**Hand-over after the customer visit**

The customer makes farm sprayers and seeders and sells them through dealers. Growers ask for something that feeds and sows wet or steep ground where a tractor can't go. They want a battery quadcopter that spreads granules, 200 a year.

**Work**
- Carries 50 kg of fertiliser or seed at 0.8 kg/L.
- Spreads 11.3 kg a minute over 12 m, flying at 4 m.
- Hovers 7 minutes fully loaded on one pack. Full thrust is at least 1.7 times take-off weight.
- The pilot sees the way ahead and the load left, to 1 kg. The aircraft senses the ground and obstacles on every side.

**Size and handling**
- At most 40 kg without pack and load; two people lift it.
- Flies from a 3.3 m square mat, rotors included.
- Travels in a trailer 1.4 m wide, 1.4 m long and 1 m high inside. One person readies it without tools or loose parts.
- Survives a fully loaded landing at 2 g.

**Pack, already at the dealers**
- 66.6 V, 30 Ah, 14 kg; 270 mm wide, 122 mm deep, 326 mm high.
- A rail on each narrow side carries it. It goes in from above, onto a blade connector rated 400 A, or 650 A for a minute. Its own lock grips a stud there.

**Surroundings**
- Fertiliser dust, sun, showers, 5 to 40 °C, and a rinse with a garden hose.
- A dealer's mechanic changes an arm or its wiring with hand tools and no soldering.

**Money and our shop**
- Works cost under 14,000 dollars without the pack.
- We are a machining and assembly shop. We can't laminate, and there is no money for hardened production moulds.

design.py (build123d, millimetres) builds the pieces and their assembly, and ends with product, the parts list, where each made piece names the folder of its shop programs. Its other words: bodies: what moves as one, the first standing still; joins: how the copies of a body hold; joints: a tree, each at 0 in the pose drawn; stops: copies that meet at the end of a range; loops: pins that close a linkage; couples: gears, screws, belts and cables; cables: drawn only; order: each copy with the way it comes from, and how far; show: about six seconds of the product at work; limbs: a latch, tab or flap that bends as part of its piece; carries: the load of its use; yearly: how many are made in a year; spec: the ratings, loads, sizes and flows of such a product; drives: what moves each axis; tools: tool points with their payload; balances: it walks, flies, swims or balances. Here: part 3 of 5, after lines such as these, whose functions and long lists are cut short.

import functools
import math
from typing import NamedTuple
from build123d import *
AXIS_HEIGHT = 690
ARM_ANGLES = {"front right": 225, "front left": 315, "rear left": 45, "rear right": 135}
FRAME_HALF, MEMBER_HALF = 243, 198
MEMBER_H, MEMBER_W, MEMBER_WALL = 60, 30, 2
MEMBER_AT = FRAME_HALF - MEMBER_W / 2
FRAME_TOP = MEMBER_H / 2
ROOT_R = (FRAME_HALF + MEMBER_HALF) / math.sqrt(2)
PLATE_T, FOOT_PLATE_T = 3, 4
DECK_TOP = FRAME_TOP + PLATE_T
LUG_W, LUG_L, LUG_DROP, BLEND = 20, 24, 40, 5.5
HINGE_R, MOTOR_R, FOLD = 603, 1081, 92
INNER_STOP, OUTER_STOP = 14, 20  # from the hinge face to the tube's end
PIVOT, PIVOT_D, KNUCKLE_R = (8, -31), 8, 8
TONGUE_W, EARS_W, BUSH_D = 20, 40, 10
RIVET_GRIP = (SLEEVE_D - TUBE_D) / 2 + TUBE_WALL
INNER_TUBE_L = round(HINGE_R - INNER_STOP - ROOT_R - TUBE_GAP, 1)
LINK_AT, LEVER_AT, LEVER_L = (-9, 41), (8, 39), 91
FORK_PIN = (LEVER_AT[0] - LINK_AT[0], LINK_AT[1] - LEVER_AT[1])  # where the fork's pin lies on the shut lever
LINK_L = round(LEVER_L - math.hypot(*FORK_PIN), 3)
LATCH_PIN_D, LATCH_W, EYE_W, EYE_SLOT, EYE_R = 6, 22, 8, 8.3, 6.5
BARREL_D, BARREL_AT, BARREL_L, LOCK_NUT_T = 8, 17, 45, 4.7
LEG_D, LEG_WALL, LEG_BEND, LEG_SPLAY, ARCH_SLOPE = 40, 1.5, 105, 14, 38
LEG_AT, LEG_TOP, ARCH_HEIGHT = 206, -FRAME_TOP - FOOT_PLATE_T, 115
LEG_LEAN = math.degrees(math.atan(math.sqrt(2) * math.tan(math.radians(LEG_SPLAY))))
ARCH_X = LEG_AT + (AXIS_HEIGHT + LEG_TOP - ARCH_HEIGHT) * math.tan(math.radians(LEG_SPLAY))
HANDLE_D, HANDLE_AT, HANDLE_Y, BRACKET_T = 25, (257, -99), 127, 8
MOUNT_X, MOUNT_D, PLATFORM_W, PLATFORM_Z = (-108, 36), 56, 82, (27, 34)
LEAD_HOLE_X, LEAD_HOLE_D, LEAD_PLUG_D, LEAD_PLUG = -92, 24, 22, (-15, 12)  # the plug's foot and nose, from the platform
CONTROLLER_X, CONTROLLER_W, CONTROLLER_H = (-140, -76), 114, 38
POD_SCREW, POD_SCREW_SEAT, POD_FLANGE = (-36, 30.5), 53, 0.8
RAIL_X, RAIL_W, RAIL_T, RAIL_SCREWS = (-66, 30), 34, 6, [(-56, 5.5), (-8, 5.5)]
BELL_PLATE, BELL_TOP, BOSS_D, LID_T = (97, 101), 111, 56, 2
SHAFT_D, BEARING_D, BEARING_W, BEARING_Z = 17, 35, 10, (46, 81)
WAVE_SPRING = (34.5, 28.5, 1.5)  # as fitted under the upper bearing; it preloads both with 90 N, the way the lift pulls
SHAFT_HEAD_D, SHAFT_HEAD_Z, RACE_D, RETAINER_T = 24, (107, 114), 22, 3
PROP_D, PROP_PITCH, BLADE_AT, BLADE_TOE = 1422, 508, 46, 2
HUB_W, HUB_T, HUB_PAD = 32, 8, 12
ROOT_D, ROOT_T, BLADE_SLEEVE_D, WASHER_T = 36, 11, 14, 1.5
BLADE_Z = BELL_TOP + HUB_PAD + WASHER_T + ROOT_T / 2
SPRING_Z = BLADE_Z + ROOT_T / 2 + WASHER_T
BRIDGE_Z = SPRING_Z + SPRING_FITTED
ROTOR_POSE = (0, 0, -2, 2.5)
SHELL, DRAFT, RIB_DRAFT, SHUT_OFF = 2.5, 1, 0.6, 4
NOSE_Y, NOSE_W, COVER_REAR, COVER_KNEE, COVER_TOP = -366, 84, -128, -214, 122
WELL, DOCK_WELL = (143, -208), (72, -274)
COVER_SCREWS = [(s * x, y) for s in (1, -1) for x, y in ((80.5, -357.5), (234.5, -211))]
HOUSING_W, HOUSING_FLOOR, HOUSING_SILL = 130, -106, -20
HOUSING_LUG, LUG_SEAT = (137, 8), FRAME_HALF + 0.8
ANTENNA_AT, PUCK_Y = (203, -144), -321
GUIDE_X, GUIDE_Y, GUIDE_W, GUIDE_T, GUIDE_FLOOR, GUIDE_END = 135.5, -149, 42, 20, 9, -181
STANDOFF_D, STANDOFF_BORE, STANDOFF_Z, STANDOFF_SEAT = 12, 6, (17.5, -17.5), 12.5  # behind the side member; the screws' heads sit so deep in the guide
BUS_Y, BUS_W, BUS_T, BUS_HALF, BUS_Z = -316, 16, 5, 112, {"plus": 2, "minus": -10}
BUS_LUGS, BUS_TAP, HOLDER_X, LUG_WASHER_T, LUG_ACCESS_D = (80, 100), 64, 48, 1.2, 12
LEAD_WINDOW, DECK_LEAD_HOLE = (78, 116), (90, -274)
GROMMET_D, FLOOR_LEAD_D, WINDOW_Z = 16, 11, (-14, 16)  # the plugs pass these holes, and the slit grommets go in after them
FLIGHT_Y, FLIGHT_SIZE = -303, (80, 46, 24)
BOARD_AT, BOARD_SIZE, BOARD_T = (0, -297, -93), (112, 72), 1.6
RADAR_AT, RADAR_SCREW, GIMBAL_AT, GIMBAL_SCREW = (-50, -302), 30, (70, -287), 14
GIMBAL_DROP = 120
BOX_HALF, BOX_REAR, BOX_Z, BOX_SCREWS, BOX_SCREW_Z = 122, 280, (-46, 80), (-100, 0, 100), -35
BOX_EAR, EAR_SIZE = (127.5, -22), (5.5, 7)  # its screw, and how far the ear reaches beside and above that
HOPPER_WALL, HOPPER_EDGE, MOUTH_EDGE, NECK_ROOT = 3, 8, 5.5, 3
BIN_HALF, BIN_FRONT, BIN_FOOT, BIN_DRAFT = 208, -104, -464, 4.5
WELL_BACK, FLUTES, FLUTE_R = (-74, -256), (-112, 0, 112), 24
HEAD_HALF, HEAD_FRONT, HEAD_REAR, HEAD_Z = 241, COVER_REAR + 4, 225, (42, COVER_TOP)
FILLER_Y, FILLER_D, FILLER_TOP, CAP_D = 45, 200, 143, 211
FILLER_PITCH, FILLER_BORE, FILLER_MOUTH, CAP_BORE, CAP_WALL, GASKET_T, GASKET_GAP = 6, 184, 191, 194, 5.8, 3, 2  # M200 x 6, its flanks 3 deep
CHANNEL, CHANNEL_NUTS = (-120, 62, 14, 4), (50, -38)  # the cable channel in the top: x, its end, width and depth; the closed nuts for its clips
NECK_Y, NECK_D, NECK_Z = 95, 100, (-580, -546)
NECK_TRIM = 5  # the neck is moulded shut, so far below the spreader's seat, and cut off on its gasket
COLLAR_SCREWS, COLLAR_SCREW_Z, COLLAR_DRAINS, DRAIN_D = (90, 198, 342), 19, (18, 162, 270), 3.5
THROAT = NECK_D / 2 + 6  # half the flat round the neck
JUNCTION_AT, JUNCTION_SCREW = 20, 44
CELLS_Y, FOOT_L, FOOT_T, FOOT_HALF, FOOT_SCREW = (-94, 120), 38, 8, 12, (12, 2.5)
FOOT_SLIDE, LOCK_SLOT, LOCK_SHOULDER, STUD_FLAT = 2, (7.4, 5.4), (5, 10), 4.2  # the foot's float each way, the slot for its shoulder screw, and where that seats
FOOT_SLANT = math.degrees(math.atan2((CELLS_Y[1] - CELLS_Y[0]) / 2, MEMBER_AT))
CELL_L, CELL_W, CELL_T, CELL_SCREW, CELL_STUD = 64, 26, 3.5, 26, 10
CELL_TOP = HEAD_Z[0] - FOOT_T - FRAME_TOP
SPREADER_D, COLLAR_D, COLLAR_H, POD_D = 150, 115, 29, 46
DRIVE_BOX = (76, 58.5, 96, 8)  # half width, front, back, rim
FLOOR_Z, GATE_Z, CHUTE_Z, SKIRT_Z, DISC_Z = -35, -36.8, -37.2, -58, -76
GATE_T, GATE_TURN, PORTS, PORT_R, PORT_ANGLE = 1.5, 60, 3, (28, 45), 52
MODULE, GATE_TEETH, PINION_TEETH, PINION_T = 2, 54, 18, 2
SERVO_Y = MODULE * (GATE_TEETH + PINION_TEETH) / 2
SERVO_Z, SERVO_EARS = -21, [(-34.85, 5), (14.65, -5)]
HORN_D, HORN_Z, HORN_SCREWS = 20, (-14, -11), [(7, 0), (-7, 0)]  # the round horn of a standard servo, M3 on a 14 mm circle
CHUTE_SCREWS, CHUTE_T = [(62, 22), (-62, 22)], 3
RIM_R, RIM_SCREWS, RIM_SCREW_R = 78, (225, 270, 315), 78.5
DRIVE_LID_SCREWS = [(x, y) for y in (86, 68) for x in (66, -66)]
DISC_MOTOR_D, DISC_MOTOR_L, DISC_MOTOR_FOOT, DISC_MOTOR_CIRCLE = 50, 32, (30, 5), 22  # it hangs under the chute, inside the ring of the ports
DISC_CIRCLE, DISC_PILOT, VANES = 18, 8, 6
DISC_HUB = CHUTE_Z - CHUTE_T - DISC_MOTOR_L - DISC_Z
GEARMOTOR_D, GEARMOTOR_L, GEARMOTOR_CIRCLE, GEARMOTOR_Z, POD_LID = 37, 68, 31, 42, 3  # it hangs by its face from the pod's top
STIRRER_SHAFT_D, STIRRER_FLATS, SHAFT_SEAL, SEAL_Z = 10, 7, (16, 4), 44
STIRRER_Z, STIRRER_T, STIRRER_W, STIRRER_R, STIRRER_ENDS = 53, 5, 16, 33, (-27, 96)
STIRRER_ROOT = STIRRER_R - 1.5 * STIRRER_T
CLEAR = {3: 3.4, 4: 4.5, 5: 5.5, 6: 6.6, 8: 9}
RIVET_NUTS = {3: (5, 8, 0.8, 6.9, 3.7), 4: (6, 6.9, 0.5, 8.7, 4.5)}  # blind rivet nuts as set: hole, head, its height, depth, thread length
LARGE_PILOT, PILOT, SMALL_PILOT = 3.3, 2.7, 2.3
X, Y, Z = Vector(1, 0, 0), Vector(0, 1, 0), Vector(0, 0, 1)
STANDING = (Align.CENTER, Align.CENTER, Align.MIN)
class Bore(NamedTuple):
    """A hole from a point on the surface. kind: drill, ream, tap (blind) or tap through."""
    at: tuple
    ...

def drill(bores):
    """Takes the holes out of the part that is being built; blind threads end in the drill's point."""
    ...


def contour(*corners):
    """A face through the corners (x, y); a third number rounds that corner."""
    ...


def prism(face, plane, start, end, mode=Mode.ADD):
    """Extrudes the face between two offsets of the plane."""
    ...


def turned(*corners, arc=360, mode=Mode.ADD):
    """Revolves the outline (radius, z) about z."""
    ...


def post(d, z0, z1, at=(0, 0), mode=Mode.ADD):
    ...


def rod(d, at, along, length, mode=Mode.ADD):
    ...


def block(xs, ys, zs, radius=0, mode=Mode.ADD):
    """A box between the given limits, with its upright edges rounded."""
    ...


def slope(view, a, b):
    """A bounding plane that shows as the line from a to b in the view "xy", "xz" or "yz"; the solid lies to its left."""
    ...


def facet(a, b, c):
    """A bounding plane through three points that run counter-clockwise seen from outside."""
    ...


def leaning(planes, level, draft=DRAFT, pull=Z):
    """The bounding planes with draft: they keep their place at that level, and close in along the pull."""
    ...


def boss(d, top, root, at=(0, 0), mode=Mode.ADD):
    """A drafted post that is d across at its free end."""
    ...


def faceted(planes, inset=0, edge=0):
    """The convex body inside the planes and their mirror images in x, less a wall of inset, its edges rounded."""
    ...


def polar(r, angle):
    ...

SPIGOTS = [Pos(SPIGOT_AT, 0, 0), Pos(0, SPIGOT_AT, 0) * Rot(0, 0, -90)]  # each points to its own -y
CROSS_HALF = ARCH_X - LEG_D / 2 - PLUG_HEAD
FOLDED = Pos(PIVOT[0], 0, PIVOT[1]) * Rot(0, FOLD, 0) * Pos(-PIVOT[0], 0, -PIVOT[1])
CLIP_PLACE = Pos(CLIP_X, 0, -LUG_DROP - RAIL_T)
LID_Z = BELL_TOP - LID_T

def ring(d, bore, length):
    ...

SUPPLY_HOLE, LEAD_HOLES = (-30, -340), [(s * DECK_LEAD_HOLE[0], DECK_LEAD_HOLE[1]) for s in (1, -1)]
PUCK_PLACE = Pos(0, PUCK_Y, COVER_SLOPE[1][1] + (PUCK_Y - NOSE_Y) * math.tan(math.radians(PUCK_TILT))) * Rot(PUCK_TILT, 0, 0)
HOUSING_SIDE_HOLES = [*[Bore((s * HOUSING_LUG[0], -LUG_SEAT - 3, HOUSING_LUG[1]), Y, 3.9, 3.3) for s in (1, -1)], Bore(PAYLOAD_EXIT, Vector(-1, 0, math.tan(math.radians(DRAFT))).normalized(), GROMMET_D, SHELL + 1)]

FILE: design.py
def box_body(inset):
    bottom, top = BOX_Z
    case = [*leaning([(X * BOX_HALF, X), (Z * bottom, -Z), (Z * top, Z)], FRAME_HALF, pull=Y), (Y * BOX_REAR, Y), slope("yz", (BOX_REAR, top - 12), (BOX_REAR - 24, top))]
    blister = [*leaning([slope("xz", (18, top - 10), (9, top + 3)), (Z * (top + 3), Z)], FRAME_HALF, pull=Y), *leaning([(Y * (BOX_REAR - 6), Y)], top - 10, 12), (Z * (top - 24), -Z)]
    with BuildPart() as body:
        for lump in (case, blister):
            add(faceted([*lump, (Y * 200, -Y)], inset, 4))
        for x in BOX_SCREWS:  # a well leads to each screw
            foot, r = FRAME_HALF + PLATE_T + 3 - 1.2 * inset, 3.3 + 0.7 * inset
            add(Solid.make_cone(r, r + 0.5, 40, Plane((x, foot, BOX_SCREW_Z), z_dir=Y)), mode=Mode.SUBTRACT)
        split(bisect_by=Plane.XZ.offset(inset - FRAME_HALF), keep=Keep.BOTTOM)
    return body.part


def box_ears(start, end):
    """The two ears, between two distances from the rear member."""
    (x, z), (beside, above) = BOX_EAR, EAR_SIZE
    with BuildPart() as ears:
        for s in (1, -1):
            prism(contour((s * (BOX_HALF - 1), z - above), (s * (x + beside), z - above, 2), (s * (x + beside), z + above, 2), (s * (BOX_HALF - 1), z + above)), Plane.XZ, -FRAME_HALF - end, -FRAME_HALF - start)
    return ears.part


EAR_HOLES = [Bore((s * BOX_EAR[0], LUG_SEAT + SHELL, BOX_EAR[1]), -Y, 3.9, SHELL) for s in (1, -1)]

def make_rear_box():
    with BuildPart() as box:
        add(box_body(0))
        add(box_ears(RIVET_NUTS[3][2], RIVET_NUTS[3][2] + SHELL))
        add(box_body(SHELL), mode=Mode.SUBTRACT)
        drill([*EAR_HOLES, *[Bore((x, FRAME_HALF, BOX_SCREW_Z), Y, CLEAR[3], 8) for x in BOX_SCREWS]])
    return box.part


# ---------------------------------------------------------------- hopper
def battery_well(grow):
    """The recess in the hopper's front; it ends in a ledge under the pack."""
    back, floor = WELL_BACK
    planes = [slope("xz", (WELL[0] + 1, floor), (WELL[0] + 4, COVER_TOP)), slope("yz", (back - 2, floor), (back, COVER_TOP)), slope("yz", (BIN_FRONT, floor), (back - 2, floor + 8)), (Y * -260, -Y), (Z * 260, Z)]
    return faceted(planes, -grow, 12)


def welled(planes, inset):
    """One of the hopper's convex bodies, with the battery well in it and that well's mouth rounded."""
    with BuildPart() as body:
        add(faceted(planes, inset, HOPPER_EDGE))
        add(battery_well(inset), mode=Mode.SUBTRACT)
        fillet(body.edges(Select.NEW), MOUTH_EDGE - inset)
    return body.part


@functools.cache
def hopper_body(inset):
    """The hopper as a solid; with an inset, the room inside."""
    (seat, top), low, throat = HEAD_Z, BIN_HALF - BIN_DRAFT, THROAT
    front, cone, rear_cut = BIN_FRONT + BIN_DRAFT, NECK_Z[1], 67
    bin_ = [slope("xz", (low, BIN_FOOT), (BIN_HALF, seat)), slope("yz", (low, BIN_FOOT), (BIN_HALF, seat)), slope("yz", (BIN_FRONT, seat), (front, BIN_FOOT)), (Z * 80, Z), (Z * cone, -Z),
            facet((BIN_HALF, BIN_HALF - rear_cut, seat), (low, low - rear_cut, BIN_FOOT), (low - rear_cut, low, BIN_FOOT)),
            slope("xz", (throat, cone), (low, BIN_FOOT + 4)), slope("yz", (NECK_Y + throat, cone), (low, BIN_FOOT + 4)), slope("yz", *CHIN),
            facet((low, low - rear_cut, BIN_FOOT + 8), (throat * 0.75, NECK_Y + throat * 0.75, cone), (low - rear_cut, low, BIN_FOOT + 6))]
    shoulders = [(X * HEAD_HALF, X), (Y * HEAD_REAR, Y), (Y * HEAD_FRONT, -Y), (Z * seat, -Z), (Z * (top - 1), Z), slope("yz", (HEAD_REAR, 105), (12, top - 1)),
                 facet((HEAD_HALF, COVER_REAR, 103), (HEAD_HALF, HEAD_REAR, 90), (217, COVER_REAR, top - 1)), slope("xy", (HEAD_HALF, HEAD_REAR - 18), (HEAD_HALF - 18, HEAD_REAR))]
    crown = [(Z * top, Z), (Z * 70, -Z), slope("xz", (178, 100), (148, top)), (X * 185, X), slope("yz", (HEAD_REAR - 2, 102), (192, top)), (Y * (HEAD_REAR - 2), Y), (Y * (FILLER_Y - FILLER_D / 2 - 13), -Y)]
    rim = [(X * BIN_HALF, X), (Y * BIN_HALF, Y), (Y * BIN_FRONT, -Y), slope("xy", (BIN_HALF, BIN_HALF - rear_cut), (BIN_HALF - rear_cut, BIN_HALF))]
    gusset = [*leaning(rim, seat - 6, -45), (Z * (seat - 18), -Z), (Z * (seat + 19), Z)]
    with BuildPart() as body:
        for lump in (bin_, shoulders, gusset):
            add(welled(lump, inset))
        add(faceted(crown, inset, HOPPER_EDGE))
        for x in FLUTES:  # shallow flutes stiffen the front
            rod(2 * (FLUTE_R + inset), (x, front + 3.5 - FLUTE_R, BIN_FOOT - 20), Vector(0, -BIN_DRAFT, seat - BIN_FOOT), 260, Mode.SUBTRACT)
        grip = faceted([(X * 40, X), (Y * 34, Y), (Y * -66, -Y), (Z * 60, Z), (Z * 20, -Z)], -inset, 6)
        with Locations(*[(s * (BIN_HALF + 52), 0, 0) for s in (1, -1)]):  # hand holds
            add(grip, mode=Mode.SUBTRACT)
        fillet(body.edges(Select.NEW), MOUTH_EDGE - inset)
        x, end, width, depth = CHANNEL
        channel = [*leaning([(X * width / 2, X), (Y * end, Y)], top - depth, -20), (Y * -100, -Y), (Z * (top - depth), -Z), (Z * (top + 20), Z)]
        with Locations((x, 0, 0)):
            add(faceted(channel, -inset, 3), mode=Mode.SUBTRACT)
        r, root, end, flare = NECK_D / 2 - inset, cone + inset, NECK_Z[0] - NECK_TRIM + inset, NECK_ROOT + inset
        neck = contour((0, root + 8), (r + flare + 0.1, root + 8), (r + flare + 0.1, root), (r, root, flare), (r, end, MOUTH_EDGE - inset), (0, end))
        revolve(Plane.XZ.offset(-NECK_Y) * neck, Axis((0, NECK_Y, 0), Z))
    return body.part


def make_hopper():
    with BuildPart() as hopper:
        add(hopper_body(0))
        add(hopper_body(HOPPER_WALL), mode=Mode.SUBTRACT)
        split(bisect_by=Plane.XY.offset(NECK_Z[0] + GASKET_GAP), keep=Keep.TOP)
        drill([HOPPER_MOUTH, *HOPPER_NUTS, *CHANNEL_HOLES])
    return hopper.part


CHIN = ((BIN_FRONT + BIN_DRAFT, BIN_FOOT), (NECK_Y - THROAT, NECK_Z[1]))
CHIN_PLACE = Pos(0, *CHIN[0]) * Rot(math.degrees(math.atan2(CHIN[1][1] - CHIN[0][1], CHIN[1][0] - CHIN[0][0])), 0, 0) * Pos(0, JUNCTION_AT, 0)
HOPPER_MOUTH = Bore((0, FILLER_Y, HEAD_Z[1]), -Z, FILLER_MOUTH, HOPPER_WALL + 1)
COLLAR_HOLES = [Bore((*polar(NECK_D / 2 + 4.35, angle), COLLAR_SCREW_Z), Vector(polar(-1, angle)), CLEAR[4], 4.5) for angle in COLLAR_SCREWS]
COLLAR_DRAIN_HOLES = [Bore((*polar(NECK_D / 2 + 4.6, angle), DRAIN_D / 2 + 0.1), Vector(polar(-1, angle)), DRAIN_D, 3.6) for angle in COLLAR_DRAINS]
HOPPER_NUTS = [*[Bore(tuple((CHIN_PLACE * Pos(s * JUNCTION_SCREW, 0, 0)).position), Plane(CHIN_PLACE).z_dir, RIVET_NUTS[4][0], 5) for s in (1, -1)],
               *[Bore(tuple(Vector(*polar(NECK_D / 2, angle), COLLAR_SCREW_Z) + Vector(0, NECK_Y, NECK_Z[0])), Vector(polar(-1, angle)), RIVET_NUTS[4][0], 5) for angle in COLLAR_SCREWS],
               *[Bore((s * (MEMBER_AT - FOOT_SCREW[1]), y + t * FOOT_SCREW[0], HEAD_Z[0]), Z, RIVET_NUTS[4][0], 5) for s in (1, -1) for y in CELLS_Y for t in (1, -1)]]
CHANNEL_HOLES = [Bore((CHANNEL[0], y, HEAD_Z[1] - CHANNEL[3]), -Z, RIVET_NUTS[4][0], 5) for y in CHANNEL_NUTS]
FILLER_H = FILLER_TOP - HEAD_Z[1]
FILLER_LIP = [(CAP_BORE / 2 - 1.5, FILLER_H), (CAP_BORE / 2 - 0.7, FILLER_H - 0.8), (CAP_BORE / 2 - 0.7, 14.6), (FILLER_D / 2, 13.2)]
FILLER_SPIGOT = [(FILLER_MOUTH / 2 - 0.8, -HOPPER_WALL), (FILLER_MOUTH / 2 - 0.2, 0.6 - HOPPER_WALL), (FILLER_MOUTH / 2 - 0.2, 0)]


def make_filler_ring():
    """The cap shuts in two turns, and the plain lip squares it before the threads meet.
    The neck is turned and spin-welded into the hopper's mouth instead of moulded with it"""
    with BuildPart() as filler:
        turned((FILLER_BORE / 2, -HOPPER_WALL), *FILLER_SPIGOT, (FILLER_D / 2, 0), *FILLER_LIP[::-1], (FILLER_BORE / 2, FILLER_H))
    return filler.part


CAP_SKIRT, CAP_GRIP = FILLER_H + GASKET_GAP - 1, 22
CAP_THREAD = FILLER_LIP[2][1] - 0.9


def cap_body(inset):
    """The cap as a solid; with an inset, the room under it. z = 0 lies on the gasket."""
    r, top, low = CAP_BORE / 2 + CAP_WALL * (1 - inset / SHELL), 3 - 1.2 * inset, -CAP_SKIRT - inset
    wings = [*leaning([slope("xy", (95, 18), (0, 29)), slope("xy", (0, -29), (95, -18)), (X * 95, X)], 3, 3), slope("xz", (88, CAP_GRIP - 2), (40, CAP_GRIP)), slope("xz", (95, 12), (84, CAP_GRIP - 1))]
    fingers = leaning([(X * 59, X), (Y * 10, Y), (Y * -10, -Y)], 3, 3)
    ends = [(Z * CAP_GRIP, Z), (Z * -12, -Z)]
    with BuildPart() as body:
        turned((0, low), (r + 0.25, low), (r, top, 2.2 - 0.8 * inset), (0, top))
        turned((0, -8), (51 - inset, -8), (49.5 - inset, CAP_GRIP - inset, 3 - inset), (0, CAP_GRIP - inset))
        add(faceted(wings + ends, inset, 3))
        for angle in (58, 90, 122):
            add(Rot(0, 0, angle) * faceted(fingers + [(Z * (CAP_GRIP - 0.6), Z), ends[1]], inset, 2))
        turned((0, CAP_GRIP - 2 - inset), (30 + inset, CAP_GRIP - 2 - inset), (32 + inset, CAP_GRIP + 2), (0, CAP_GRIP + 2), mode=Mode.SUBTRACT)
    return body.part


def cap_moulding():
    with BuildPart() as cap:
        add(cap_body(0))
        with Locations((0, 0, -CAP_SKIRT)):
            for turn in (-2.4, 0, 2.4):
                with PolarLocations(CAP_D / 2 - 2.1, 18, turn):
                    Cone(1.3, 0.9, CAP_SKIRT, align=STANDING)
        add(cap_body(SHELL), mode=Mode.SUBTRACT)
    return cap.part


def make_filler_cap():
    with BuildPart() as cap:  # its thread is cut after moulding
        add(cap_moulding())
        post(FILLER_D, -CAP_SKIRT, CAP_THREAD - CAP_SKIRT, mode=Mode.SUBTRACT)
    return cap.part


def make_cap_gasket():
    """Closed-cell foam that sits tight in the cap's bore; a hand on the cap squeezes it by a third."""
    return ring(CAP_BORE + 0.4, FILLER_BORE - 2, GASKET_T)


FOOT_HOLES = [Bore((s * FOOT_SCREW[0], FOOT_SCREW[1], z), along, CLEAR[4], depth, sink=9.2) for z, along, depth in ((0, Z, FOOT_T), (FOOT_T, -Z, 2)) for s in (1, -1)]
CELL_THREAD = Bore((0, -STUD_FLAT, CELL_TOP + FOOT_T / 2), Y, 4, STUD_FLAT + CELL_STUD / 2, "tap through")


def foot_blank():
    with BuildPart() as blank:
        block((-FOOT_L / 2, FOOT_L / 2), (-FOOT_HALF, FOOT_HALF), (0, FOOT_T), 3)
        with BuildSketch():
            SlotCenterToCenter(2 * FOOT_SLIDE, CELL_STUD + 0.4, rotation=90 - FOOT_SLANT)
        extrude(amount=FOOT_T, mode=Mode.SUBTRACT)
        drill(FOOT_HOLES)
    return blank.part


def make_hopper_foot():
    """Screwed under the hopper's shoulder, either face up, so that its slot points to the middle of the four. The slots together locate the hopper, and let it grow and shrink
    on the load cells' studs: 1.6 mm at each for 35 K. A shoulder screw, tight in the stud and free in the foot, keeps it from lifting."""
    with BuildPart() as foot:
        add(foot_blank())
        with BuildSketch(Plane.XZ):
            with Locations((0, FOOT_T / 2)):
                SlotOverall(*LOCK_SLOT)
        extrude(amount=FOOT_HALF, mode=Mode.SUBTRACT)
    return foot.part


def make_hopper_lock_screw():
    """z = 0 is the end of its shoulder."""
    r, length = LOCK_SHOULDER[0] / 2, LOCK_SHOULDER[1]
    with BuildPart() as screw:
        turned((0, -8), (1.6, -8), (2, -7.6), (2, 0), (r, 0), (r, length), (4.5, length), (4.5, length + 3.6), (4.1, length + 4), (0, length + 4))
        with BuildSketch(Plane.XY.offset(length + 4)):
            RegularPolygon(1.25, 6, major_radius=False)
        extrude(amount=-2.5, mode=Mode.SUBTRACT)
    return screw.part


def make_load_cell():
    """A flat beam along the side member that weighs both ways; the gap under its middle is its overload stop."""
    r, top = CELL_STUD / 2, CELL_TOP + FOOT_T - 0.5
    with BuildPart() as cell:
        block((-CELL_L / 2, CELL_L / 2), (-CELL_W / 2, CELL_W / 2), (0, CELL_T), 2)
        block((6 - CELL_SCREW, CELL_SCREW - 6), (-CELL_W, CELL_W), (0, 0.4), mode=Mode.SUBTRACT)
        turned((0, CELL_T), (r + 4, CELL_T), (r + 4, CELL_TOP), (r, CELL_TOP), (r, top - 1), (r - 1, top), (0, top))
        block((-r, r), (-r, -STUD_FLAT), (CELL_TOP, top), mode=Mode.SUBTRACT)
        drill([CELL_THREAD, *[Bore((s * CELL_SCREW, 0, 0), Z, d, depth) for s in (1, -1) for d, depth in ((CLEAR[4], CELL_T), (7.4, 0.6))]])
    return cell.part


JUNCTION_PLUGS = (-30, -15, 0, 15, 30)


def make_payload_junction():
    """z = 0 lies on two rivet nuts in the front slope of the hopper's floor."""
    with BuildPart() as junction:
        block((-52, 52), (-11, 9), (-3, 0), 3)
        block((-38, 38), (-11, 9), (-12, -3), 2)
        for x in JUNCTION_PLUGS:
            block((x - 5, x + 5), (-9, 5), (-24, -12), 2)
        drill([Bore((s * JUNCTION_SCREW, 0, 0), -Z, 5, 3) for s in (1, -1)])
    return junction.part


# ---------------------------------------------------------------- spreader
def ports():
    """The outlets; a solid sector between them faces the drive box."""
    sectors = []
    for k in range(PORTS):
        a, b = (360 * k / PORTS + 30 + s * PORT_ANGLE / 2 for s in (-1, 1))
        inner, outer = ([(*polar(r, angle), 0) for angle in (a, (a + b) / 2, b)] for r in PORT_R)
        sectors.append(Face(Wire([Edge.make_three_point_arc(*inner), Edge.make_line(inner[2], outer[2]), Edge.make_three_point_arc(*outer[::-1]), Edge.make_line(outer[0], inner[0])])))
    return sectors


def spreader_shell(inset, bottom, top):
    """The drafted drum with the box behind it; both have their nominal size where body and chute meet."""
    half, _, back, _ = DRIVE_BOX
    r = lambda z: SPREADER_D / 2 - inset - (z - CHUTE_Z) * math.tan(math.radians(RIB_DRAFT))
    walls = leaning([(X * half, X), (Y * back, Y), (Y * 14, -Y)], CHUTE_Z, RIB_DRAFT)
    with BuildPart() as shell:
        add(faceted([*walls, (Z * -100, -Z), (Z * 100, Z)], inset, 5))
        turned((0, bottom), (r(bottom), bottom), (r(top), top), (0, top))
        block((-100, 100), (-100, 110), (bottom, top), mode=Mode.INTERSECT)
    return shell.part


DRIVE_LEAD, SHELF_Z, THROAT_R, PILOT_DEPTH = (-48, 67), SERVO_Z - 2.5, NECK_D / 2 - HOPPER_WALL, 12
LID_LEAD, POD_LEAD, SEAL_TOP = (-48, 82), (14, 22), SEAL_Z + SHAFT_SEAL[1]
RIM_EARS = [polar(RIM_SCREW_R, angle) for angle in RIM_SCREWS]
DISC_MOTOR_SCREWS, DISC_SCREWS, GEARMOTOR_SCREWS = ([polar(d / 2, 45 + 90 * k) for k in range(4)] for d in (DISC_MOTOR_CIRCLE, DISC_CIRCLE, GEARMOTOR_CIRCLE))


def spreader_shape(inset):
    """The body as it shows from above; with an inset, the room under it."""
    half, front, back, top = DRIVE_BOX
    floor, pod, crown = FLOOR_Z + SHELL - inset, POD_D / 2 - inset, GEARMOTOR_Z + POD_LID * (1 - inset / SHELL)
    pocket = leaning([(X * (half - 3), X), (Y * (back - 3), Y), (Y * (front + SHELL - 0.4), -Y)], top + 2, -RIB_DRAFT)
    with BuildPart() as shape:
        add(spreader_shell(inset, CHUTE_Z - inset, top))
        add(faceted([*leaning([(Y * (front + inset), Y)], 0, -RIB_DRAFT), (Z * -inset, -Z)]), mode=Mode.SUBTRACT)
        post(POD_D + 10, -10, crown + 4)
        turned((pod, floor), (THROAT_R - 0.4 + inset, floor), (THROAT_R + inset, 2), (THROAT_R + inset, 70), (0, 70), (0, crown), (pod - 0.9, crown, 3.2 - inset), mode=Mode.SUBTRACT)
        add(faceted([*pocket, (Z * SHELF_Z, -Z), (Z * 40, Z)], -inset, 0 if inset else 1.5), mode=Mode.SUBTRACT)
        for at in CHUTE_SCREWS:  # the screw bosses are hollow behind their pilots
            boss(4.2 + 1.5 * inset, CHUTE_Z + PILOT_DEPTH + SHELL - inset, 1, at, Mode.SUBTRACT)
        for at in DRIVE_LID_SCREWS:
            boss(8 - 1.5 * inset, top - (PILOT_DEPTH + inset if inset else 0), SHELF_Z - SHELL - 1, at)
    return shape.part


def spreader_moulding():
    top, r = DRIVE_BOX[3], NECK_D / 2
    with BuildPart() as body:
        add(spreader_shape(0))
        add(spreader_shape(SHELL), mode=Mode.SUBTRACT)
        turned((r + 1.5, 0), (r + 4.5, 0), (r + 4.2, COLLAR_H), (r + 1.8, COLLAR_H))  # 1.5 clear of the neck, which is moulded to 1 in 100
        with PolarLocations(COLLAR_D / 2 - 2.6, 10):
            Cone(1.9, 1.5, COLLAR_H, align=STANDING)
        for angle in COLLAR_SCREWS:  # three pads with a lead-in meet the rivet nuts, and the neck gives to them
            pad = [Rot(0, 0, angle) * Pos(0, 0, z) * contour((inner, -half), (r + 3, -half), (r + 3, half), (inner, half)) for z, inner, half in ((0, r + 0.3, 4.6), (23, r + 0.55, 4.3), (COLLAR_H, r + 1.9, 4.2))]
            loft(pad, ruled=True)
        boss(SHAFT_SEAL[0] + 2 * SHELL, SEAL_TOP + SHELL, GEARMOTOR_Z + 1)
        turned((SPREADER_D / 2 - 1, CHUTE_Z), (RIM_R, CHUTE_Z), (RIM_R, CHUTE_Z + SHELL), (SPREADER_D / 2 - 1, CHUTE_Z + SHELL), arc=-180)  # the rim, with an ear for each screw
        for at in RIM_EARS:
            post(7.4, CHUTE_Z, CHUTE_Z + SHELL, at)
        turned((POD_D / 2 - SHELL, CHUTE_Z), (POD_D / 2, CHUTE_Z), (POD_D / 2, FLOOR_Z), (POD_D / 2 - SHELL, FLOOR_Z))  # the gate turns on this ring
        for at in CHUTE_SCREWS:
            boss(7.6, CHUTE_Z, CHUTE_Z + PILOT_DEPTH + 1, at)
            boss(LARGE_PILOT - 0.25, CHUTE_Z + PILOT_DEPTH, CHUTE_Z, at, Mode.SUBTRACT)
        for at in DRIVE_LID_SCREWS:
            boss(LARGE_PILOT - 0.25, top - PILOT_DEPTH, top, at, Mode.SUBTRACT)
        ears = [(-x, SERVO_Y + y) for x, y in SERVO_EARS]
        for at in ears:
            boss(6.5, SHELF_Z - 7, SHELF_Z - 1, at)
        for port in ports():
            prism(port, Plane.XY, FLOOR_Z, FLOOR_Z + SHELL, Mode.SUBTRACT)
        block((-10.6, 30.8), (SERVO_Y - 10.3, SERVO_Y + 10.3), (SHELF_Z - SHELL, SHELF_Z + 2), mode=Mode.SUBTRACT)
        drill([*[Bore((*at, SHELF_Z), -Z, PILOT, 7) for at in ears], Bore((*DRIVE_LEAD, SHELF_Z + 1), -Z, 8, 4), *[Bore((*at, CHUTE_Z), Z, 3.2, SHELL) for at in RIM_EARS],
               Bore((0, 0, GEARMOTOR_Z), Z, SHAFT_SEAL[0], SEAL_TOP - GEARMOTOR_Z), Bore((0, 0, SEAL_TOP), Z, STIRRER_SHAFT_D + 1, SHELL), *[Bore((*at, GEARMOTOR_Z), Z, CLEAR[3], POD_LID) for at in GEARMOTOR_SCREWS]])
    return body.part


def make_spreader_body():
    with BuildPart() as body:
        add(spreader_moulding())
        drill(COLLAR_HOLES + COLLAR_DRAIN_HOLES)
    return body.part


def make_neck_gasket():
    """Closed-cell foam on the floor of the collar; the neck's cut end seats on it and squeezes it by a third. What runs into the collar leaves by the drains outside it."""
    return ring(NECK_D + 1, 2 * THROAT_R, GASKET_T)


def make_drive_lid():
    half, front, back, _ = DRIVE_BOX
    with BuildPart() as lid:
        block((-half + 0.5, half - 0.5), (front, back - 0.5), (0, SHELL), 5)
        drill([Bore((*LID_LEAD, 0), Z, GROMMET_D, SHELL), *[Bore((*at, 0), Z, 4.7, SHELL) for at in DRIVE_LID_SCREWS]])
    return lid.part


def make_spreader_chute():
    """Closes the body from below, bears the gate and the disc's motor, and has a skirt that ends just above the disc."""
    under = CHUTE_Z - CHUTE_T
    with BuildPart() as chute:
        add(spreader_shell(0, SKIRT_Z, CHUTE_Z))
        post(2 * RIM_R, SKIRT_Z, SKIRT_Z + 2.5)
        for angle, at in zip(RIM_SCREWS, RIM_EARS):  # a boss on a web for each screw of the rim
            web = Rot(0, 0, angle) * Pos(0, 0, SKIRT_Z) * contour(*[(r, s * 2) for r, s in ((SPREADER_D / 2 - 1, -1), (RIM_SCREW_R, -1), (RIM_SCREW_R, 1), (SPREADER_D / 2 - 1, 1))])
            extrude(web, amount=CHUTE_Z - SKIRT_Z, dir=Z, taper=RIB_DRAFT)
            boss(6, CHUTE_Z, SKIRT_Z, at)
            boss(SMALL_PILOT - 0.2, CHUTE_Z - 9, CHUTE_Z, at, Mode.SUBTRACT)
        add(spreader_shell(SHELL, SKIRT_Z - 1, under), mode=Mode.SUBTRACT)
        for port in ports():
            prism(port, Plane.XY, under, CHUTE_Z, Mode.SUBTRACT)
        block((-2.5, 2.5), POD_LEAD, (under, CHUTE_Z), 2, Mode.SUBTRACT)
        drill([Bore((*at, CHUTE_Z), -Z, d, CHUTE_T) for d, places in ((4.7, CHUTE_SCREWS), (CLEAR[3], DISC_MOTOR_SCREWS), (DISC_PILOT + 4.2, [(0, 0)]), (8, [DRIVE_LEAD]), (HORN_D + 2, [(0, SERVO_Y)])) for at in places])
    return chute.part


def gear_outline(teeth, first, count, rim):
    """Involute teeth of 20 degrees, the first centred on the angle first; where they end, a plain rim closes the outline."""
    pitch, pressure = MODULE * teeth / 2, math.radians(20)
    base, root, tip = pitch * math.cos(pressure), pitch - 1.25 * MODULE, pitch + MODULE
    involute = lambda r: math.tan(a := math.acos(min(base / r, 1))) - a
    half = lambda r: math.degrees((math.pi * MODULE / 2 - 0.2) / (2 * pitch) + involute(pitch) - involute(r))
    spot = lambda r, angle: Vector(*polar(r, angle))
    edges, step = [], 360 / teeth
    for k in range(count):
        a, radii = first + k * step, (max(root, base), pitch, tip)
        up, down = [spot(r, a - half(r)) for r in radii], [spot(r, a + half(r)) for r in reversed(radii)]
        edges += [Edge.make_three_point_arc(*up), Edge.make_line(up[2], down[0]), Edge.make_three_point_arc(*down)]
        if base > root:
            edges += [Edge.make_line(spot(root, a - half(base)), up[0]), Edge.make_line(down[2], spot(root, a + half(base)))]
        if k < count - 1 or count == teeth:
            edges.append(Edge.make_line(spot(root, a + half(root)), spot(root, a + step - half(root))))
    if count < teeth:
        start, end = first - half(root), first + (count - 1) * step + half(root)
        edges += [Edge.make_line(spot(root, end), spot(rim, end + 2)), Edge.make_three_point_arc(spot(rim, end + 2), spot(rim, (start + end) / 2 + 180), spot(rim, start - 2)), Edge.make_line(spot(rim, start - 2), spot(root, start))]
    return Face(Wire.combine(edges)[0])


def make_gate():
    """Drawn shut; a turn of 60 degrees brings its ports under those of the body."""
    with BuildPart() as gate:
        prism(gear_outline(GATE_TEETH, 90 - GATE_TURN - 2.5 * 360 / GATE_TEETH, 14, 50), Plane.XY, 0, GATE_T)
        post(POD_D + 0.5, 0, GATE_T, mode=Mode.SUBTRACT)
        for port in ports():
            prism(Rot(0, 0, -GATE_TURN) * port, Plane.XY, 0, GATE_T, Mode.SUBTRACT)
    return gate.part


def make_gate_pinion():
    """Screwed to the servo's horn, and centred by its spigot."""
    with BuildPart() as pinion:
        prism(gear_outline(PINION_TEETH, -90, PINION_TEETH, 0), Plane.XY, 0, PINION_T)
        drill([Bore((0, 0, 0), Z, 6.2, PINION_T), *[Bore((*at, 0), Z, CLEAR[3], PINION_T) for at in HORN_SCREWS]])
    return pinion.part


def make_servo_case():
    """The output points down; z = 0 is the top of the ears."""
    with BuildPart() as case:
        block((-10.1, 30.3), (-10, 10), (-10, 26.7), 1)
        block((-17.15, 37.35), (-10, 10), (-2.5, 0), 1.6)
        post(10, HORN_Z[1] + 0.3, -10)
        drill([Bore((0, 0, HORN_Z[1]), Z, 6, 3), *[Bore((-x, s * y, 0), -Z, 4.4, 2.5) for x, y in SERVO_EARS for s in (1, -1)]])
    return case.part


HORN_THREADS = [Bore((*at, HORN_Z[0]), Z, 3, HORN_Z[1] - HORN_Z[0], "tap through") for at in HORN_SCREWS]


def make_servo_output():
    """The output shaft with its horn."""
    with BuildPart() as output:
        post(5.9, HORN_Z[0] - PINION_T, HORN_Z[1] + 2.9)
        post(HORN_D, *HORN_Z)
        drill(HORN_THREADS)
    return output.part


DISC_MOTOR_THREADS = [Bore((*at, 0), -Z, 3, 6.5, "tap through") for at in DISC_MOTOR_SCREWS]
SPINDLE_THREADS = [Bore((*at, -DISC_MOTOR_L), Z, 3, 5, "tap through") for at in DISC_SCREWS]
GEARMOTOR_THREADS = [Bore((*at, 0), -Z, 3, 7, "tap through") for at in GEARMOTOR_SCREWS]
STIRRER_THREAD = Bore((0, 0, STIRRER_Z + STIRRER_T - 0.3 - GEARMOTOR_Z), -Z, 4, 10.5, "tap")
STIRRER_WASHER_T = 1


def make_disc_motor():
    """Spigot, foot, dust shield and stator; z = 0 is its mounting face."""
    (foot, high), r, bore = DISC_MOTOR_FOOT, DISC_MOTOR_D / 2, DISC_PILOT / 2 + 0.03
    with BuildPart() as motor:
        turned((0, 2), (bore + 2, 2), (bore + 2, 0), (foot / 2, 0), (foot / 2, -high), (r, -high), (r, -high - 1.5), (8, -high - 1.5), (8, -high - 4), (r - 3, -high - 4), (r - 3, 7 - DISC_MOTOR_L),
               (8, 7 - DISC_MOTOR_L), (6, 5.05 - DISC_MOTOR_L), (bore, 5.05 - DISC_MOTOR_L), (bore, -4), (bore + 2, -4), (bore + 2, -1.9), (0, -1.9))
        drill(DISC_MOTOR_THREADS)
    return motor.part


def make_disc_spindle():
    """The motor's bell and shaft, which run in the open air that the disc draws; the shaft's end centres the disc."""
    r, shaft, rim, end = DISC_MOTOR_D / 2, DISC_PILOT / 2, -DISC_MOTOR_FOOT[1] - 2, -DISC_MOTOR_L
    with BuildPart() as spindle:
        turned((0, -2), (shaft + 1.5, -2), (shaft + 1.5, -3.95), (shaft, -3.95), (shaft, end + 5), (r - 2.5, end + 5), (r - 2.5, rim), (r, rim), (r, end, 1), (shaft, end), (shaft, end - 2.5), (shaft - 0.5, end - 3), (0, end - 3))
        drill(SPINDLE_THREADS)
    return spindle.part


def flatted(play=0):
    """The section of the stirrer shaft's end with its two flats, or of the hole that takes it."""
    with BuildSketch() as section:
        Circle(STIRRER_SHAFT_D / 2 + play)
        Rectangle(STIRRER_FLATS + 2 * play, 2 * STIRRER_SHAFT_D, mode=Mode.INTERSECT)
    return section.sketch.face()


def make_stirrer_motor():
    """z = 0 is the gearhead's face; its spigot enters the bore of the seal."""
    r, bore, spigot = GEARMOTOR_D / 2, STIRRER_SHAFT_D / 2 + 0.03, SHAFT_SEAL[0] / 2 - 0.1
    with BuildPart() as motor:
        turned((0, -GEARMOTOR_L), (r, -GEARMOTOR_L, 2), (r, 0, 1), (spigot, 0), (spigot, 1.5), (bore, 1.5), (bore, -14), (14, -14), (14, -24), (0, -24))
        drill(GEARMOTOR_THREADS)
    return motor.part


def make_stirrer_shaft():
    """The gearhead's output."""
    shoulder, section = STIRRER_Z - GEARMOTOR_Z, flatted()
    with BuildPart() as shaft:
        post(27, -23.95, -14.05)
        post(STIRRER_SHAFT_D, -14.05, shoulder)
        prism(section, Plane.XY, shoulder, STIRRER_THREAD.at[2])
        drill([STIRRER_THREAD])
    return shaft.part


def make_spreader_disc():
    """At 1,200 rpm, throwing the rated 11.3 kg a minute takes 0.13 N m, and 30 kg through the wide open gate 0.35; the motor then loses 2 and 12 W in its windings."""
    r, hub = SPREADER_D / 2, DISC_MOTOR_D / 2
    with BuildPart() as disc:
        turned((0, 0), (r, 0), (r, 3), (hub + 5, 3), (hub, DISC_HUB), (0, DISC_HUB))
        with BuildSketch(Plane.XY.offset(2)):
            with PolarLocations((r + hub) / 2 + 0.5, VANES, 30):
                Rectangle(r - hub - 3, 2.5, rotation=10)
        extrude(amount=13)
        drill([Bore((0, 0, 0), Z, DISC_PILOT + 0.3, DISC_HUB), *[Bore((*at, 0), Z, 3.6, DISC_HUB) for at in DISC_SCREWS]])
    return disc.part


def stirrer_blank(left, right):
    """The stirrer laid flat, between two ends."""
    socket = flatted(0.1)
    with BuildPart() as blank:
        prism(contour(*[(x, s * w / 2, r) for s in (-1, 1) for x, w, r in ((left, STIRRER_W, 0), (-22, STIRRER_W, 10), (0, 28, 20), (22, STIRRER_W, 10), (right, STIRRER_W, 0))[::-s]]), Plane.XY, 0, STIRRER_T)
        prism(socket, Plane.XY, 0, STIRRER_T, Mode.SUBTRACT)
    return blank.part


def make_stirrer():
    """At 63 rpm one finger breaks arches over the neck, and the other sweeps the ring round the pod and the ports.
    Stirring takes 1.5 N m; at 2.5 the controller backs off and tries again. That is 76 N at a tip, and the arm yields at 200."""
    t, (low, high), root = STIRRER_T, (z - STIRRER_Z for z in STIRRER_ENDS), STIRRER_ROOT
    hub = stirrer_blank(-root, root)
    with BuildPart() as stirrer:
        add(hub)
        for corners in (((root, t), (root + 2 * t, t, 2 * t), (root + 2 * t, low), (root + t, low), (root + t, 0, t), (root, 0)),
                        ((-root, 0), (-root - 2 * t, 0, 2 * t), (-root - 2 * t, high), (-root - t, high), (-root - t, t, t), (-root, t))):
            prism(contour(*corners), Plane.XZ, -STIRRER_W / 2, STIRRER_W / 2)
    return stirrer.part


# ---------------------------------------------------------------- standard parts
def socket_screw(standard, d, length):
    """ISO 4762 cap head, ISO 7380 button head or ISO 10642 countersunk head, with its hexagon socket."""
    r = d / 2
    if standard == "ISO4762":
        rim, key = {3: (2.75, 2.5), 4: (3.5, 3), 5: (4.25, 4), 6: (5, 5), 8: (6.5, 6)}[d]
        head, top = [(r, 0), (rim, 0), (rim, 0.9 * d), (rim - 0.1 * d, d)], d
    elif standard == "ISO7380":
        rim, key = {3: (2.85, 2), 4: (3.8, 2.5), 5: (4.75, 3), 6: (5.25, 4), 8: (7, 5)}[d]
        head, top = [(r, 0), (rim, 0), (rim, 0.15 * d), (0.75 * rim, 0.42 * d), (0.42 * d, 0.55 * d)], 0.55 * d
    else:
        key, head, top = 2.5, [(r, -0.62 * d), (1.12 * d, 0)], 0
    with BuildPart() as screw:
        turned((0, -length), (r - 0.1 * d, -length), (r, 0.1 * d - length), *head, (0, top))
        with BuildSketch(Plane.XY.offset(top)):
            RegularPolygon(key / 2, 6, major_radius=False)
        extrude(amount=-0.4 * d, mode=Mode.SUBTRACT)
    return screw.part


def tapping_screw(d, length):
    with BuildPart() as screw:
        turned((0, -length), (0.1 * d, -length), (d / 2, 0.8 * d - length), (d / 2, 0), (0.94 * d, 0), (0.94 * d, 0.45 * d), (0.6 * d, 0.8 * d), (0, 0.8 * d))
        with Locations((0, 0, 0.8 * d)):
            Box(d, 0.25 * d, 0.9 * d, mode=Mode.SUBTRACT)
            Box(0.25 * d, d, 0.9 * d, mode=Mode.SUBTRACT)
    return screw.part


def fastener(name):
    """The screw of that standard name."""
    standard, size = name.split()
    d, length = (float(v) for v in size.lstrip("M").split("x"))
    return tapping_screw(d, length) if standard == "TAPPING" else socket_screw(standard, d, length)


def make_blind_rivet():
    with BuildPart() as rivet:
        turned((1.4, 2), (3.4, 1.6), (5, 0.7), (5, 0), (2.4, 0), (2.4, -RIVET_GRIP), (3.5, -RIVET_GRIP - 1.6), (2.6, -RIVET_GRIP - 4.8), (1.4, -RIVET_GRIP - 4.8))
    return rivet.part


def make_rivet_nut(m, wall, closed=False):
    hole, head, height, depth, length = RIVET_NUTS[m]
    r, neck = hole / 2 - 0.05, m / 2 + 0.35
    with BuildPart() as nut:
        turned((neck, height), (head / 2, height), (head / 2, 0), (r, 0), (r, -wall - 0.12), (0.675 * hole, -wall - 0.5), (0.675 * hole, -wall - 0.9), (r, -wall - 1.2), (r, -depth),
               (m / 2, -depth), (m / 2, length - depth), (neck, length - depth))
        if closed:
            turned((m / 2, -depth), (r, -depth), (r, -depth - 5, 1), (0, -depth - 5), (0, -depth - 4), (m / 2, -depth - 3))
    return nut.part


def hex_nut(d, flats, height):
    with BuildPart() as nut:
        with BuildSketch():
            RegularPolygon(flats / 2, 6, major_radius=False)
            Circle(d / 2, mode=Mode.SUBTRACT)
        extrude(amount=height)
    return nut.part

def make_grommet(panel, bore):
    r, inner = GROMMET_D / 2, bore / 2
    with BuildPart() as grommet:
        turned((inner, 1.8), (r + 1, 1.8), (r + 2, 0), (r, 0), (r, -panel), (r + 1, -panel), (r - 0.2, -panel - 2.5), (inner, -panel - 2.5))
    return grommet.part


def make_window_grommet():
    """Keeps the power leads off the cut edge of the carbon."""
    width, height = LEAD_WINDOW[1] - LEAD_WINDOW[0], WINDOW_Z[1] - WINDOW_Z[0]
    with BuildPart() as grommet:
        for grow, low, high, mode in ((1.5, 0, 1.2, Mode.ADD), (0, -MEMBER_WALL, 0, Mode.ADD), (0.8, -MEMBER_WALL - 1.2, -MEMBER_WALL, Mode.ADD), (-1.5, -5, 2, Mode.SUBTRACT)):
            block((-width / 2 - grow, width / 2 + grow), (-height / 2 - grow, height / 2 + grow), (low, high), 5 + grow, mode)
    return grommet.part


# ---------------------------------------------------------------- where the copies go
def seat(at, up):
    """A place whose z points along up."""
    return Location(Plane(at, z_dir=up))


def spot(place, *at):
    return (place * Pos(*at)).position


def way(place, along):
    return spot(place, *along) - place.position


def each(places, *within):
    return [place * inner for place in places for inner in within]


def heads(bores, lift=0):
    """Where the screws or rivets sit that go into these holes, through a piece lift thick."""
    return [seat(Vector(b.at) - b.along * lift, -b.along) for b in bores]


def upright(places, z, down=False):
    return [BODY * Pos(*at, z) * Rot(180 * down, 0, 0) for at in places]


BODY = Pos(0, 0, AXIS_HEIGHT)
ARMS = [BODY * Rot(0, 0, angle) for angle in ARM_ANGLES.values()]
CORNERS = each(ARMS, Rot(0, 0, -45) * Pos(MEMBER_HALF, MEMBER_HALF, 0))
SIDES = [BODY * Pos(MEMBER_AT, 0, 0) * Rot(0, 0, 90), BODY * Pos(-MEMBER_AT, 0, 0) * Rot(0, 180, 0) * Rot(180, 0, 0) * Rot(0, 0, 90)]
FRONT, REAR = BODY * Pos(0, -MEMBER_AT, 0), BODY * Pos(0, MEMBER_AT, 0) * Rot(0, 0, 180)
SOCKETS, INNERS = each(ARMS, Pos(ROOT_R, 0, 0)), each(ARMS, Pos(HINGE_R, 0, 0))
OUTERS = each(INNERS, FOLDED)
PODS = each(OUTERS, Pos(MOTOR_R - HINGE_R, 0, 0))
ROTORS = [pod * Rot(0, 0, angle) for pod, angle in zip(PODS, ROTOR_POSE)]
LEG_SOCKETS = each(ARMS, Pos(LEG_AT * math.sqrt(2), 0, LEG_TOP) * Rot(0, -LEG_LEAN, 0) * Rot(0, 0, 90))
LOOPS = [BODY * Rot(0, 0, turn) * Pos(0, -LEG_AT, LEG_TOP) * Rot(90 - LEG_SPLAY, 0, 0) for turn in (90, -90)]
PLUGS = [Location(Plane((s * (ARCH_X - LEG_D / 2), 0, ARCH_HEIGHT), x_dir=-Y, z_dir=s * X)) for s in (1, -1)]
BRACKETS = [side * Pos(s * HANDLE_Y + BRACKET_T / 2, 0, 0) * Rot(0, 0, -90) * Rot(90, 0, 0) for side in SIDES for s in (1, -1)]
CELLS = [side * Pos(hand * y, 0, FRAME_TOP) for side, hand in zip(SIDES, (1, -1)) for y in CELLS_Y]
FEET = each(CELLS, Pos(0, 0, CELL_TOP))
TURNED_OVER = Pos(0, 0, FOOT_T) * Rot(0, 180, 0)
GUIDES = [BODY * Pos(s * GUIDE_X, GUIDE_Y, 0) * Rot(0, 0, s * 90) * Rot(90, 0, 0) for s in (1, -1)]
SPREADER = BODY * Pos(0, NECK_Y, NECK_Z[0])
SERVO = SPREADER * Pos(0, SERVO_Y, SERVO_Z)
DISC_DRIVE, STIRRER_DRIVE = SPREADER * Pos(0, 0, CHUTE_Z - CHUTE_T), SPREADER * Pos(0, 0, GEARMOTOR_Z)
GIMBAL = BODY * Pos(*GIMBAL_AT, HOUSING_FLOOR)
CAMERA = GIMBAL * Pos(0, 0, -GIMBAL_DROP)
BOX = BODY * Pos(0, FRAME_HALF + PLATE_T, 0) * Rot(90, 0, 0)
JUNCTION = BODY * CHIN_PLACE * Pos(0, 0, -RIVET_NUTS[4][2])
CAP = BODY * Pos(0, FILLER_Y, FILLER_TOP + GASKET_GAP)


def latch_angles(fold):
    """The directions of link and lever, up from the inner tube's axis, with the arm folded so far."""
    a = Vector(LINK_AT)
    b = Vector(PIVOT) + (Vector(LEVER_AT) - Vector(PIVOT)).rotate(Axis.Z, -fold)
    span = (b - a).length
    link = math.atan2((b - a).Y, (b - a).X) + math.acos((LINK_L ** 2 + span ** 2 - LEVER_L ** 2) / (2 * LINK_L * span))
    lever = a + Vector(math.cos(link), math.sin(link)) * LINK_L - b
    return math.degrees(link), math.degrees(math.atan2(lever.Y, lever.X))


LINK_ANGLE, LEVER_ANGLE = latch_angles(FOLD)
LINK_SHUT = LINK_ANGLE - 180 - math.degrees(math.atan2(FORK_PIN[1], LEVER_L - FORK_PIN[0]))
LINKS = each(INNERS, Pos(LINK_AT[0], 0, LINK_AT[1]) * Rot(0, -LINK_ANGLE, 0))
LEVERS = each(OUTERS, Pos(LEVER_AT[0], 0, LEVER_AT[1]) * Rot(0, -LEVER_ANGLE - FOLD, 0) * Rot(180, 0, 0))
CATCHES = each(LEVERS, Pos(0, LATCH_W / 2, 0) * Rot(90, 0, 0))
LATCH_PINS = [*each(LINKS, Rot(180, 0, 0)), *each(LEVERS, Pos()), *each(LEVERS, Pos(LEVER_L, 0, 0))]
BLADE_BOLTS = [Pos(0, s * BLADE_AT, 0) for s in (1, -1)]
BLADES = [Pos(0, s * BLADE_AT, BLADE_Z) * Rot(0, 0, 180 + s * BLADE_TOE) for s in (1, -1)]
LUGS, TAPS = ([BODY * Pos(x, BUS_Y, z) * Rot(0, turn, 0) for z, turn in ((BUS_Z["plus"] + BUS_T, 0), (BUS_Z["minus"], 180)) for x in xs]
              for xs in ((*BUS_LUGS, *[-x for x in BUS_LUGS]), (-BUS_TAP,)))
RADAR_SIZE, RADIO_SIZE, PAYLOAD_SIZE = (34, 10, 34), (56, 70, 20), (36, 16, 26)

PLACES = {
    "Corner block": CORNERS,
    "Way liner": each(CORNERS, *SPIGOTS),
    "Left side member": SIDES[:1],
    "Right side member": SIDES[1:],
    "Front member": [FRONT],
    "Rear member": [REAR],
    "Corner plate": each(CORNERS[2:], Pos(0, 0, FRAME_TOP)),
    "Foot plate": each(CORNERS, Pos(0, 0, LEG_TOP)),
    "Arm socket": SOCKETS,
    "Leg socket": LEG_SOCKETS,
    "Landing loop": LOOPS,
    "Cross tube": [Pos(-CROSS_HALF, 0, ARCH_HEIGHT)],
    "Cross plug": PLUGS,
    "Handle bracket": BRACKETS,
    "Handle block": BRACKETS,
    "Handle tube": each(SIDES, Pos(-HANDLE_Y - BRACKET_T / 2, MEMBER_AT - HANDLE_AT[0], HANDLE_AT[1])),
    "Inner tube": each(INNERS, Pos(-INNER_STOP - INNER_TUBE_L, 0, 0)),
    "Arm bung": SOCKETS,
    "Inner hinge": INNERS,
    "Outer hinge": OUTERS,
    "Outer tube": each(OUTERS, Pos(OUTER_STOP, 0, 0)),
    "Hinge bush": each(INNERS, *[seat((PIVOT[0], 0, PIVOT[1]), s * Y) for s in (1, -1)]),
    "Hinge pin": each(OUTERS, seat((PIVOT[0], EARS_W / 2, PIVOT[1]), Y)),
    "Latch lever": LEVERS,
    "Latch catch": CATCHES,
    "Link barrel": each(LINKS, Pos(BARREL_AT, 0, 0)),
    "Link nut": each(LINKS, seat((BARREL_AT, 0, 0), -X)),
    "Fork eye": each(LINKS, Pos(0, EYE_W / 2, 0) * Rot(90, 0, 0)),
    "Lever eye": each(LINKS, Pos(LINK_L, EYE_W / 2, 0) * Rot(90, 0, 180)),
    "Latch pin": each(LATCH_PINS, seat((0, LATCH_W / 2, 0), Y)),
    "Motor mount": PODS,
    "Nozzle rail": each(PODS, Pos(0, 0, -LUG_DROP - RAIL_T)),
    "Stowage clip": each(PODS, CLIP_PLACE),
    "Left pod cover": PODS,
    "Right pod cover": PODS,
    "Pod sleeve": each(PODS, *[seat((POD_SCREW[0], s * POD_SCREW_SEAT, POD_SCREW[1]), s * Y) for s in (1, -1)]),
    "Motor controller": each(PODS, Pos(0, 0, PLATFORM_Z[1])),
    "Controller plug": each(PODS, Pos(LEAD_HOLE_X, 0, PLATFORM_Z[1])),
    "Lamp lens": each(PODS, Pos(CONTROLLER_X[0], 0, PLATFORM_Z[1] + 16)),
    "Motor base": each(PODS, Pos(0, 0, PLATFORM_Z[1])),
    "Stator": PODS,
    "Magnet ring": ROTORS,
    "Motor bell": ROTORS,
    "Bell lid": each(ROTORS, Pos(0, 0, LID_Z)),
    "Motor shaft": PODS,
    "Bearing outer ring": each(PODS, *[Pos(0, 0, z) for z in BEARING_Z]),
    "Bearing inner ring": each(PODS, *[Pos(0, 0, z) for z in BEARING_Z]),
    "Bearing spacer": each(PODS, Pos(0, 0, BEARING_Z[0] + BEARING_W)),
    "Bearing spring": each(PODS, Pos(0, 0, BEARING_Z[1] - WAVE_SPRING[2])),
    "Shaft retainer": each(PODS, Pos(0, 0, BEARING_Z[0] - RETAINER_T)),
    "Propeller hub": each(ROTORS, Pos(0, 0, BELL_TOP)),
    "Hub bridge": each(ROTORS, Pos(0, 0, BRIDGE_Z)),
    "Blade sleeve": each(each(ROTORS, *BLADE_BOLTS), Pos(0, 0, BELL_TOP + HUB_PAD)),
    "Blade washer": each(each(ROTORS, *BLADE_BOLTS), Pos(0, 0, BELL_TOP + HUB_PAD), Pos(0, 0, SPRING_Z - WASHER_T)),
    "Blade spring": each(each(ROTORS, *BLADE_BOLTS), Pos(0, 0, SPRING_Z)),
    "Propeller blade CCW": each(ROTORS[0::2], *BLADES),
    "Propeller blade CW": each(ROTORS[1::2], *BLADES),
    "Deck": [BODY * Pos(0, 0, FRAME_TOP)],
    "Nose cover": [BODY],
    "Cover washer": upright(COVER_SCREWS, DECK_TOP + SHELL),
    "Nose housing": [BODY],
    "Member nut": [BODY * seat((s * x, t * FRAME_HALF, z), t * Y) for t, (x, z) in ((-1, HOUSING_LUG), (1, BOX_EAR)) for s in (1, -1)],
    "Plus busbar": [BODY * Pos(0, BUS_Y, BUS_Z["plus"])],
    "Minus busbar": [BODY * Pos(0, BUS_Y, BUS_Z["minus"])],
    "Busbar holder": upright([(s * HOLDER_X, BUS_Y) for s in (1, -1)], 0),
    "Cable lug": LUGS,
    "Tap fuse": TAPS[:1],
    "Tap lug": TAPS[1:],
    "Lug washer": each(LUGS + TAPS, Pos(0, 0, 1.5)),
    "Power board": [BODY * Pos(*BOARD_AT)],
    "Flight controller": upright([(0, FLIGHT_Y)], DECK_TOP),
    "Battery dock": [BODY],
    "Battery": [BODY],
    "Battery guide": GUIDES,
    "Guide standoff": each(GUIDES, *[Pos(0, z, GUIDE_T) for z in STANDOFF_Z]),
    "Antenna": upright([(s * ANTENNA_AT[0], ANTENNA_AT[1]) for s in (1, -1)], COVER_TOP),
    "Antenna nut": upright([(s * ANTENNA_AT[0], ANTENNA_AT[1]) for s in (1, -1)], COVER_TOP - SHELL, True),
    "Upward radar": [BODY * PUCK_PLACE],
    "Ground radar": upright([RADAR_AT], HOUSING_FLOOR),
    "Obstacle radar": [BODY * Pos(0, -353, DECK_TOP), *[BODY * Pos(s * 234, -149, DECK_TOP) * Rot(0, 0, s * 90) for s in (1, -1)], BODY * Pos(0, FRAME_HALF + PLATE_T + 5, 22)],
    "Gimbal base": [GIMBAL],
    "Gimbal yaw arm": [GIMBAL],
    "Gimbal roll arm": [CAMERA],
    "Gimbal camera": [CAMERA],
    "Grommet": [*each([BODY], *heads(HOUSING_SIDE_HOLES[2:])), SPREADER * Pos(*LID_LEAD, DRIVE_BOX[3] + SHELL)],
    "Deck grommet": upright([SUPPLY_HOLE], DECK_TOP),
    "Lead grommet": upright(LEAD_HOLES, DECK_TOP),
    "Window grommet": [BODY * Pos(s * sum(LEAD_WINDOW) / 2, -FRAME_HALF, sum(WINDOW_Z) / 2) * Rot(90, 0, 0) for s in (1, -1)],
